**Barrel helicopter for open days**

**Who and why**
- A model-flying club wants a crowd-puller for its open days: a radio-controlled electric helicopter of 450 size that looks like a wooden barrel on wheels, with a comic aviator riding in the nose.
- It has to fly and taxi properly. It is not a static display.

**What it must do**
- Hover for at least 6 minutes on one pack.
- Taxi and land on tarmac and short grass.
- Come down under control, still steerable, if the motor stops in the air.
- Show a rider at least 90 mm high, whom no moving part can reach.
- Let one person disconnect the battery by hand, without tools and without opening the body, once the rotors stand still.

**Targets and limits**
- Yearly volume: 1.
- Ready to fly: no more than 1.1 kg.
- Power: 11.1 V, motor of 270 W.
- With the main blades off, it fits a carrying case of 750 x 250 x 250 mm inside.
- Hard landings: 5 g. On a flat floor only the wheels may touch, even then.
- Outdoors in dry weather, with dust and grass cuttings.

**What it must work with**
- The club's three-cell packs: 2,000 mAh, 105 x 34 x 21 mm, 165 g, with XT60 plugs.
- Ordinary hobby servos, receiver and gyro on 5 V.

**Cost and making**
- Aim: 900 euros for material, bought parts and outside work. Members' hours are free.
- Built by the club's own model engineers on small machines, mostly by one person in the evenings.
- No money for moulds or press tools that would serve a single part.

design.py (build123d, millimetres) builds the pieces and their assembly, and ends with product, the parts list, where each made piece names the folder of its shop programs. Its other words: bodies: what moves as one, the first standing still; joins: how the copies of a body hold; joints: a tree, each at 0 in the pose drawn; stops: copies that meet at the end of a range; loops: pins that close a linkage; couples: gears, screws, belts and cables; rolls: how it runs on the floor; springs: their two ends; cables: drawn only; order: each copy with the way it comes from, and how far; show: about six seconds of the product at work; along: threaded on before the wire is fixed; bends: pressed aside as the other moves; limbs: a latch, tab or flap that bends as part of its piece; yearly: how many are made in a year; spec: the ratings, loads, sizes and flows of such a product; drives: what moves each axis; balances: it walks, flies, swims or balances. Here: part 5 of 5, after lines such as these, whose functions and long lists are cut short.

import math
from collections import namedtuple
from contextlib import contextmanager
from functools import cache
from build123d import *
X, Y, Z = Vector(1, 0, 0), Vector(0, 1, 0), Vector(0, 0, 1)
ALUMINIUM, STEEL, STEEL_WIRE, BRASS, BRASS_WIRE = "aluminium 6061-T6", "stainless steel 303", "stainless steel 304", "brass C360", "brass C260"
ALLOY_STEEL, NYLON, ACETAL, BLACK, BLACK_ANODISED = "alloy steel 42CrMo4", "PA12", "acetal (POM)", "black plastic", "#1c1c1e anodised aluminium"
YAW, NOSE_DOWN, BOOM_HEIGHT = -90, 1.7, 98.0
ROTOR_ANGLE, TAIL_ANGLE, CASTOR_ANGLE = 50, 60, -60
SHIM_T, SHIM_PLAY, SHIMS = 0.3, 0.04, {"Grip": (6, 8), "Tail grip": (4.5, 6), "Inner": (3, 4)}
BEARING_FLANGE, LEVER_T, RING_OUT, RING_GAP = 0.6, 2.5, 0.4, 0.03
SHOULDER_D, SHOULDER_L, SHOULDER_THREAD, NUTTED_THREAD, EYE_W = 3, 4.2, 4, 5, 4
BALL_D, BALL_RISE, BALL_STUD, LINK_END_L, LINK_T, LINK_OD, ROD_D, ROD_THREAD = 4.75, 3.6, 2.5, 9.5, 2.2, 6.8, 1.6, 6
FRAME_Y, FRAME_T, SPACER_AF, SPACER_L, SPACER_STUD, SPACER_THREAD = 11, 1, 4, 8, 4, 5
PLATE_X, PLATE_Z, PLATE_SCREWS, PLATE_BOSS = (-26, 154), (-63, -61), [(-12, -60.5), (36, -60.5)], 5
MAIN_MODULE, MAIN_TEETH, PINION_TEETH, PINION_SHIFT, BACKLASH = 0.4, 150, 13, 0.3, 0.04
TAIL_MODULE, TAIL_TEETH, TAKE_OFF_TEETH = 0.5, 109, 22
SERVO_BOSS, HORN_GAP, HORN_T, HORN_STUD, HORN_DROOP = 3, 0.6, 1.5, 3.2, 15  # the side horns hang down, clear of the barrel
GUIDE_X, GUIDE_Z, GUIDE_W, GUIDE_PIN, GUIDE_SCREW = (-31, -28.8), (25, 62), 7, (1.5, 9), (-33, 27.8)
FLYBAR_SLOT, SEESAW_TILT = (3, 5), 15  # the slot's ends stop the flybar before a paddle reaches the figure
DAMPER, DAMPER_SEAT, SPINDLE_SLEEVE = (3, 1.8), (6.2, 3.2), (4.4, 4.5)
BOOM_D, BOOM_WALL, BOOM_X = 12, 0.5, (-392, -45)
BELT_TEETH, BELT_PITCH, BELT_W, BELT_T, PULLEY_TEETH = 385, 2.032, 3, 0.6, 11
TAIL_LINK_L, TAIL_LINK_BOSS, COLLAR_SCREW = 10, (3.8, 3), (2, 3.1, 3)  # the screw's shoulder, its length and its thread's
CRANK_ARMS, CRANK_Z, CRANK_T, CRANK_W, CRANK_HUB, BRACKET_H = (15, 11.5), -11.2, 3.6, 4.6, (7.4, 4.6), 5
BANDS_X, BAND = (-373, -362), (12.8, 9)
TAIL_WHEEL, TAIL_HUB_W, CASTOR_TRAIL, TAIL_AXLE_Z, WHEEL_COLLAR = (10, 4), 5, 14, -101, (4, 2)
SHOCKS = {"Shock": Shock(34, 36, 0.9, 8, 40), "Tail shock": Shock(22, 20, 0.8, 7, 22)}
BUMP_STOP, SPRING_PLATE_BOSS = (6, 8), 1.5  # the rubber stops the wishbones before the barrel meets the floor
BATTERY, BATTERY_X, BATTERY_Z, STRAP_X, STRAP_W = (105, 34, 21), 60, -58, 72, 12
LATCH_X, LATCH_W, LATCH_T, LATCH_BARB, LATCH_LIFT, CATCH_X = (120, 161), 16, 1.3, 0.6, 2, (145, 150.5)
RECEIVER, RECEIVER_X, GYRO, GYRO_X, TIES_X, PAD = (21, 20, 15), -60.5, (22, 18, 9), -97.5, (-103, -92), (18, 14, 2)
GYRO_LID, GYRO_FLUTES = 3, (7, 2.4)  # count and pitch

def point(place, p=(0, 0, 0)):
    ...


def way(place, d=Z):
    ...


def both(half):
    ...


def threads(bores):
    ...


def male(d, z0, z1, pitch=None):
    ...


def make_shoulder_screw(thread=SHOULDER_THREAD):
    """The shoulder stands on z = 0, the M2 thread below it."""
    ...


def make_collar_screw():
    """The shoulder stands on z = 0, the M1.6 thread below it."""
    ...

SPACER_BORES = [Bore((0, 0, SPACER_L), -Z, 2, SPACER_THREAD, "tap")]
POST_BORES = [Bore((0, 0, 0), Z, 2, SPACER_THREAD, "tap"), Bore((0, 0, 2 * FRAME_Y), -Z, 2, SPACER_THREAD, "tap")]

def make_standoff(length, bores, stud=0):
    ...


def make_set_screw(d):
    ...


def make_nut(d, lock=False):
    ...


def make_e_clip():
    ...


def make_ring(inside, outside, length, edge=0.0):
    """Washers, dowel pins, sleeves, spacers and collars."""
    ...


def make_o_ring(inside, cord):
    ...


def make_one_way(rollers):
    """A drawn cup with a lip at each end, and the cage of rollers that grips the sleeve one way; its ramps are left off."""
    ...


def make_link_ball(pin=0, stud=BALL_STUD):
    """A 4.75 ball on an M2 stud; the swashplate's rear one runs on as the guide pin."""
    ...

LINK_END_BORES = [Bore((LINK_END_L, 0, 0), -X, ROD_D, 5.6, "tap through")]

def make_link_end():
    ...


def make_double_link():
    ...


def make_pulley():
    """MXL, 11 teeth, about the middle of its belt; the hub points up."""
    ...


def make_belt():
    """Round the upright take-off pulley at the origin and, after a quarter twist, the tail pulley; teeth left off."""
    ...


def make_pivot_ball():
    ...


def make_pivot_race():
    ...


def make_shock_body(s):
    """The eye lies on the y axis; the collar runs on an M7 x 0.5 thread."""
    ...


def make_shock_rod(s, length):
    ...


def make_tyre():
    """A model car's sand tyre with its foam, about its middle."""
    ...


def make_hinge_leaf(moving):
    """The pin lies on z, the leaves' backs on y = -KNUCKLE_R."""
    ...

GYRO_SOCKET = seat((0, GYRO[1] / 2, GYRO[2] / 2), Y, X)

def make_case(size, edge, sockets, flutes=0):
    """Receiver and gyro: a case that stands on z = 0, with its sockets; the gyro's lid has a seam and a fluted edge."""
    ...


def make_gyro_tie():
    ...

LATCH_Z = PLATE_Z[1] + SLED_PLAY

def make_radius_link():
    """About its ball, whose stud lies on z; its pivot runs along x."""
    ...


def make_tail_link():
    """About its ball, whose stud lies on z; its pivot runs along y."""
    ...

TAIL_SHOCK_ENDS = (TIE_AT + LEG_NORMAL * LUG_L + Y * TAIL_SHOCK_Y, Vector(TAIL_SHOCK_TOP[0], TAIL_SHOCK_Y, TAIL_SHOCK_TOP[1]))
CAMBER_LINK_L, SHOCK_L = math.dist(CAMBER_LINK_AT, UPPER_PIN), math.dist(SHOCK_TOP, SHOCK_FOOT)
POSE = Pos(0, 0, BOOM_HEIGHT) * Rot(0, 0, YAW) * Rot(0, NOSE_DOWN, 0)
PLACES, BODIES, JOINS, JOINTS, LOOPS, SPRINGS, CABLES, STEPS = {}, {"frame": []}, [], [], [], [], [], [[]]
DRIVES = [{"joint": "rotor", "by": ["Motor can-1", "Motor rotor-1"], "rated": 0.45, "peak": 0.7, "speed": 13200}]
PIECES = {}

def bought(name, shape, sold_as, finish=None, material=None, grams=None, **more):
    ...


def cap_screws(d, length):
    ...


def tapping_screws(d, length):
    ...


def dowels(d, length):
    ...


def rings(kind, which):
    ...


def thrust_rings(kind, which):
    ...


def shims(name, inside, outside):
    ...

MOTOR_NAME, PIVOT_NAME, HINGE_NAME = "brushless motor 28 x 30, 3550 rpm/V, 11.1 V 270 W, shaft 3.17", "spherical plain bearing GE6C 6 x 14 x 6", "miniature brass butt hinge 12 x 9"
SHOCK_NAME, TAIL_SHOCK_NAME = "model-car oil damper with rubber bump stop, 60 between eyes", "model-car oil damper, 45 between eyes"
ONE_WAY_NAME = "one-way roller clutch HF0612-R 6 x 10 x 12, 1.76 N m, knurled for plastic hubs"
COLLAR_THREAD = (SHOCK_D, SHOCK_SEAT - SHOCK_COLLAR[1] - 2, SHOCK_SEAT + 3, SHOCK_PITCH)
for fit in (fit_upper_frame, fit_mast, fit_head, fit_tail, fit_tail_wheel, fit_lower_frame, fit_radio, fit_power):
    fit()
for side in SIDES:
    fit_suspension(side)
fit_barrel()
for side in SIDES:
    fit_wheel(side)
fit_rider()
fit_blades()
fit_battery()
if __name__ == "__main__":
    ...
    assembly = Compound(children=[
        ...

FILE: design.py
        *bought("Gyro", make_case(GYRO, 1.5, [GYRO_SOCKET], GYRO_FLUTES[0]), "heading-hold tail gyro, 5 V", "dark grey plastic", "ABS", 9),  # Gyro
        *bought("Cable tie", make_gyro_tie(), "cable tie 2.5 wide", BLACK, "PA6", 0.2, flexible=True),  # Cable tie
        *bought("One-way bearing", make_one_way(False), ONE_WAY_NAME, "steel", "bearing steel 100Cr6", 1.7),  # One-way bearing
        *bought("One-way rollers", make_one_way(True), ONE_WAY_NAME, "steel", "bearing steel 100Cr6", 1.3),  # One-way rollers
        *bought("Pulley", make_pulley(), "timing pulley MXL, 11 teeth, bore 3, press fit", "aluminium", ALUMINIUM, 0.7),  # Pulley
        *bought("Belt", make_belt(), f"timing belt MXL, 3 wide, endless, {BELT_TEETH} teeth", "black rubber", "rubber", 3, flexible=True),  # Belt
        *bought("Pivot ball", make_pivot_ball(), PIVOT_NAME, "steel", "bearing steel 100Cr6", 2),  # Pivot ball
        *bought("Pivot race", make_pivot_race(), PIVOT_NAME, "steel", "steel with PTFE lining", 2),  # Pivot race

        *bought("Link ball", make_link_ball(), "link ball 4.75 with M2 stud", "stainless steel", STEEL, 0.4, threads=[male(2, 0, -BALL_STUD)]),  # Link ball
        *bought("Horn ball", make_link_ball(stud=HORN_STUD), "link ball 4.75 with long M2 stud", "stainless steel", STEEL, 0.4, threads=[male(2, 0, -HORN_STUD)]),  # Horn ball
        *bought("Guide ball", make_link_ball(GUIDE_PIN[1]), "link ball 4.75 with M2 stud and guide pin", "stainless steel", STEEL, 0.6, threads=[male(2, 0, -BALL_STUD)]),  # Guide ball
        *bought("Tapping link ball", make_link_ball(stud=CRANK_T), "link ball 4.75 with thread-forming stud", "stainless steel", STEEL, 0.4, threads=[male(2, 0, -CRANK_T, -0.4)]),  # Tapping link ball
        *bought("Ball link end", make_link_end(), "snap-on ball link clip 4.75, M1.6", BLACK, "PA6", 0.12, threads=threads(LINK_END_BORES), flexible=True),  # Ball link end
        *bought("Double ball link", make_double_link(), "snap-on double ball link clip 4.75, 16 between centres", BLACK, "PA6", 0.15, flexible=True),  # Double ball link
        *bought("Radius link", make_radius_link(), "snap-on radius link clip 4.75, moulded, pivot 3", BLACK, "PA6", 0.15, flexible=True),  # Radius link
        *bought("Tail pitch link", make_tail_link(), "snap-on tail pitch link clip 4.75, moulded, pivot 2", BLACK, "PA6", 0.1, flexible=True),  # Tail pitch link
        *bought("Damper ring", make_o_ring(*DAMPER), "ORING 3x1.8"),  # Damper ring
        *bought("Boom band", make_ring(BOOM_D, BAND[0], BAND[1]), "heat-shrink sleeve 12", "#d89a14 plastic", "HDPE", 0.15, flexible=True),  # Boom band
        *bought("Tail tyre", make_o_ring(*TAIL_WHEEL), "ORING 10x4"),  # Tail tyre
        *bought("Tyre", make_tyre(), "model-car paddle tyre 65 x 28 with foam insert", "black rubber", "rubber", 17),  # Tyre
        *bought("Shock body", make_shock_body(SHOCKS["Shock"]), SHOCK_NAME, BLACK, ACETAL, 1.8, threads=[male(*COLLAR_THREAD)]),  # Shock body
        *bought("Shock rod", make_shock_rod(SHOCKS["Shock"], SHOCK_L), SHOCK_NAME, "blackened steel", "steel", 1.2),  # Shock rod
        *bought("Shock bump stop", make_ring(2, *BUMP_STOP, 1), SHOCK_NAME, "black rubber", "rubber", 0.2),  # Shock bump stop
        *bought("Tail shock body", make_shock_body(SHOCKS["Tail shock"]), TAIL_SHOCK_NAME, BLACK, ACETAL, 1.2, threads=[male(*COLLAR_THREAD)]),  # Tail shock body
        *bought("Tail shock rod", make_shock_rod(SHOCKS["Tail shock"], (TAIL_SHOCK_ENDS[1] - TAIL_SHOCK_ENDS[0]).length), TAIL_SHOCK_NAME, "blackened steel", "steel", 0.9),  # Tail shock rod
        *bought("Hinge fixed leaf", make_hinge_leaf(False), HINGE_NAME, "brass", BRASS_WIRE, 0.3),  # Hinge fixed leaf
        *bought("Hinge moving leaf", make_hinge_leaf(True), HINGE_NAME, "brass", BRASS_WIRE, 0.25),  # Hinge moving leaf
        *bought("Shoulder screw", make_shoulder_screw(NUTTED_THREAD), "shoulder screw 3 x 4.2, M2 x 5", "steel", "steel", 0.45, threads=[male(2, 0, -NUTTED_THREAD)]),  # Shoulder screw
        *bought("Short shoulder screw", make_shoulder_screw(LEVER_T), "shoulder screw 3 x 4.2, M2 x 2.5", "steel", "steel", 0.4, threads=[male(2, 0, -LEVER_T)]),  # Short shoulder screw
        *bought("Tapping shoulder screw", make_shoulder_screw(), "shoulder screw 3 x 4.2, thread-forming 2", "steel", "steel", 0.45, threads=[male(2, 0, -SHOULDER_THREAD, -0.4)]),  # Tapping shoulder screw
        *bought("Collar screw", make_collar_screw(), "shoulder screw 2 x 3.1, M1.6 x 3", "steel", "steel", 0.18, threads=[male(1.6, 0, -COLLAR_SCREW[2])]),  # Collar screw
        *bought("Frame post", make_standoff(2 * FRAME_Y, POST_BORES), "hexagon standoff M2 x 22, female-female, 4 across flats", "aluminium", ALUMINIUM, 0.7, threads=threads(POST_BORES)),  # Frame post
        *bought("Spacer", make_standoff(SPACER_L, SPACER_BORES, SPACER_STUD), "male-female hexagon standoff M2 x 8 + 4, 4 across flats", "aluminium", ALUMINIUM, 0.28, threads=[*threads(SPACER_BORES), male(2, 0, -SPACER_STUD)]),  # Spacer
        *bought("Set screw M2", make_set_screw(2), "ISO4026 M2x2"),  # Set screw M2
        *bought("Set screw M3", make_set_screw(3), "ISO4026 M3x3"),  # Set screw M3
        *bought("Nut M2", make_nut(2), "ISO4032 M2"),  # Nut M2
        *bought("Lock nut M2", make_nut(2, lock=True), "ISO10511 M2"),  # Lock nut M2
        *bought("E-clip", make_e_clip(), "DIN6799 1.5"),  # E-clip
        *bought("Lock nut M3", make_nut(3, lock=True), "ISO10511 M3"),  # Lock nut M3
        *bought("Washer M2", make_ring(2.2, 5, 0.3), "ISO7089 M2"),  # Washer M2
        *rings("Mast", "inner"),  # Mast bearing inner
        *rings("Mast", "outer"),  # Mast bearing outer
        *rings("Take-off", "inner"),  # Take-off bearing inner
        *rings("Take-off", "outer"),  # Take-off bearing outer
        *rings("Tail", "inner"),  # Tail bearing inner
        *rings("Tail", "outer"),  # Tail bearing outer
        *rings("Grip", "inner"),  # Grip bearing inner
        *rings("Grip", "outer"),  # Grip bearing outer
        *thrust_rings("Grip", "inner"),  # Grip thrust bearing inner
        *thrust_rings("Grip", "outer"),  # Grip thrust bearing outer
        *rings("Tail grip", "inner"),  # Tail grip bearing inner
        *rings("Tail grip", "outer"),  # Tail grip bearing outer
        *thrust_rings("Tail grip", "inner"),  # Tail grip thrust bearing inner
        *thrust_rings("Tail grip", "outer"),  # Tail grip thrust bearing outer
        *shims("Grip shim", *SHIMS["Grip"]),  # Grip shim
        *shims("Tail grip shim", *SHIMS["Tail grip"]),  # Tail grip shim
        *shims("Inner shim", *SHIMS["Inner"]),  # Inner shim
        *rings("Lever", "inner"),  # Lever bearing inner
        *rings("Lever", "outer"),  # Lever bearing outer
        *rings("Swash", "inner"),  # Swash bearing inner
        *rings("Swash", "outer"),  # Swash bearing outer
        *rings("Slider", "inner"),  # Slider bearing inner
        *rings("Slider", "outer"),  # Slider bearing outer
        *rings("Wheel", "inner"),  # Wheel bearing inner
        *rings("Wheel", "outer"),  # Wheel bearing outer
        *cap_screws(2, 4),  # Screw M2x4
        *cap_screws(2, 5),  # Screw M2x5
        *cap_screws(2, 6),  # Screw M2x6
        *cap_screws(2, 14),  # Screw M2x14
        *cap_screws(2, 16),  # Screw M2x16
        *cap_screws(2, 22),  # Screw M2x22
        *cap_screws(2, 30),  # Screw M2x30
        *cap_screws(3, 10),  # Screw M3x10
        *cap_screws(3, 16),  # Screw M3x16
        *tapping_screws(2.2, 13),  # Tapping screw 2.2x13
        *tapping_screws(2.2, 6.5),  # Tapping screw 2.2x6.5
        *tapping_screws(2.2, 9.5),  # Tapping screw 2.2x9.5
        *dowels(1.5, 14),  # Pin 1.5x14
        *dowels(2, 6),  # Pin 2x6
    ])

def flown(turns, left=0, right=0, rear=0, tail=0, **more):
    return {"move": {"rotor": 360 * turns, "left servo": left, "right servo": right, "rear servo": rear, "tail servo": tail, **more}, "seconds": 1, "steady": True}


product = {
    "name": "Radio-controlled barrel helicopter with rider",
    "yearly": 1,
    "pieces": PIECES,
    "bodies": BODIES,
    "joins": JOINS,
    "joints": JOINTS,
    "loops": LOOPS,
    "stops": [{"joint": "seesaw", "at": tilt, "between": ["Flybar-1", "Head block-1"]} for tilt in both(SEESAW_TILT)],
    "springs": SPRINGS,
    "couples": [
        {"follows": "motor", "drive": "rotor", "ratio": MAIN_TEETH / PINION_TEETH, "between": ["Pinion-1", "Main gear-1"]},
        {"follows": "take-off", "drive": "rotor", "ratio": TAIL_TEETH / TAKE_OFF_TEETH, "between": ["Take-off gear-1", "Tail drive gear-1"]},
        {"follows": "tail rotor", "drive": "take-off", "ratio": 1, "between": ["Pulley-2", "Pulley-1"], "belt": "Belt-1"},  # the belt has a quarter twist
    ],
    "limbs": [{"name": "battery latch", "of": "Battery sled-1", "box": [[LATCH_X[0], -LATCH_W / 2 - 0.2, PLATE_Z[0]], [LATCH_X[1] + 1, LATCH_W / 2 + 0.2, BATTERY_Z]],
               "at": point(POSE, (LATCH_X[0], 0, LATCH_Z + LATCH_T / 2)), "axis": way(POSE, -Y), "range": [0, LATCH_LIFT]}],
    "bends": [[f"Shock bump stop-{k}", f"Shock body-{k}"] for k in (1, 2)],
    "drives": DRIVES,
    "balances": True,
    "rolls": {"along": way(POSE * Rot(0, -NOSE_DOWN, 0), X), "wheels": [["left wheel", "Tyre-1"], ["right wheel", "Tyre-2"], ["tail wheel", "Tail tyre-1"]]},
    # Supply rails:
    #   11.1 V from the battery, 11 A in hover, 24 A at full pitch: two 14 AWG leads, each in a second heat-shrink sleeve, the XT60 pair in the shock tower, the speed controller (40 A).
    #   There is no fuse, which would take the controls with it: the controller cuts the motor at 3 V a cell or when hot, and air from the open nose cools it.
    #   The pack is charged outside, on its sled, by its plug and a balance lead that is left off
    #   Motor: three phases from the speed controller, 16 AWG leads with bullet plugs. It commutates without sensors, has no brake, and governs the rotor at 2200 rpm.
    #   5 V, 3 A from the speed controller, by the throttle lead to the receiver, and on from there by three-core leads that also carry the signals:
    #   to the left, right and rear servo (0.5 A each at stall) and to the gyro, which feeds the tail servo (0.4 A).
    #   Stop: throttle hold or a lost signal cuts the motor; drawing the pack out of the nose cuts everything.
    "cables": CABLES,
    "order": STEPS[0],
    "show": [
        flown(1, castor=-CASTOR_ANGLE),
        flown(2, -8, -8, 15.5, 4, roll=120),
        flown(3, 20, 20, 20, 22, roll=240),
        flown(4, 18, -9, 4, -22, roll=330),
        flown(5, -9, 18, 4, 10, roll=380),
        flown(6, -6, -6, -6, roll=400),
    ],
    "spec": {"grams": 860, "volts": 11.1, "watts": 270},
}
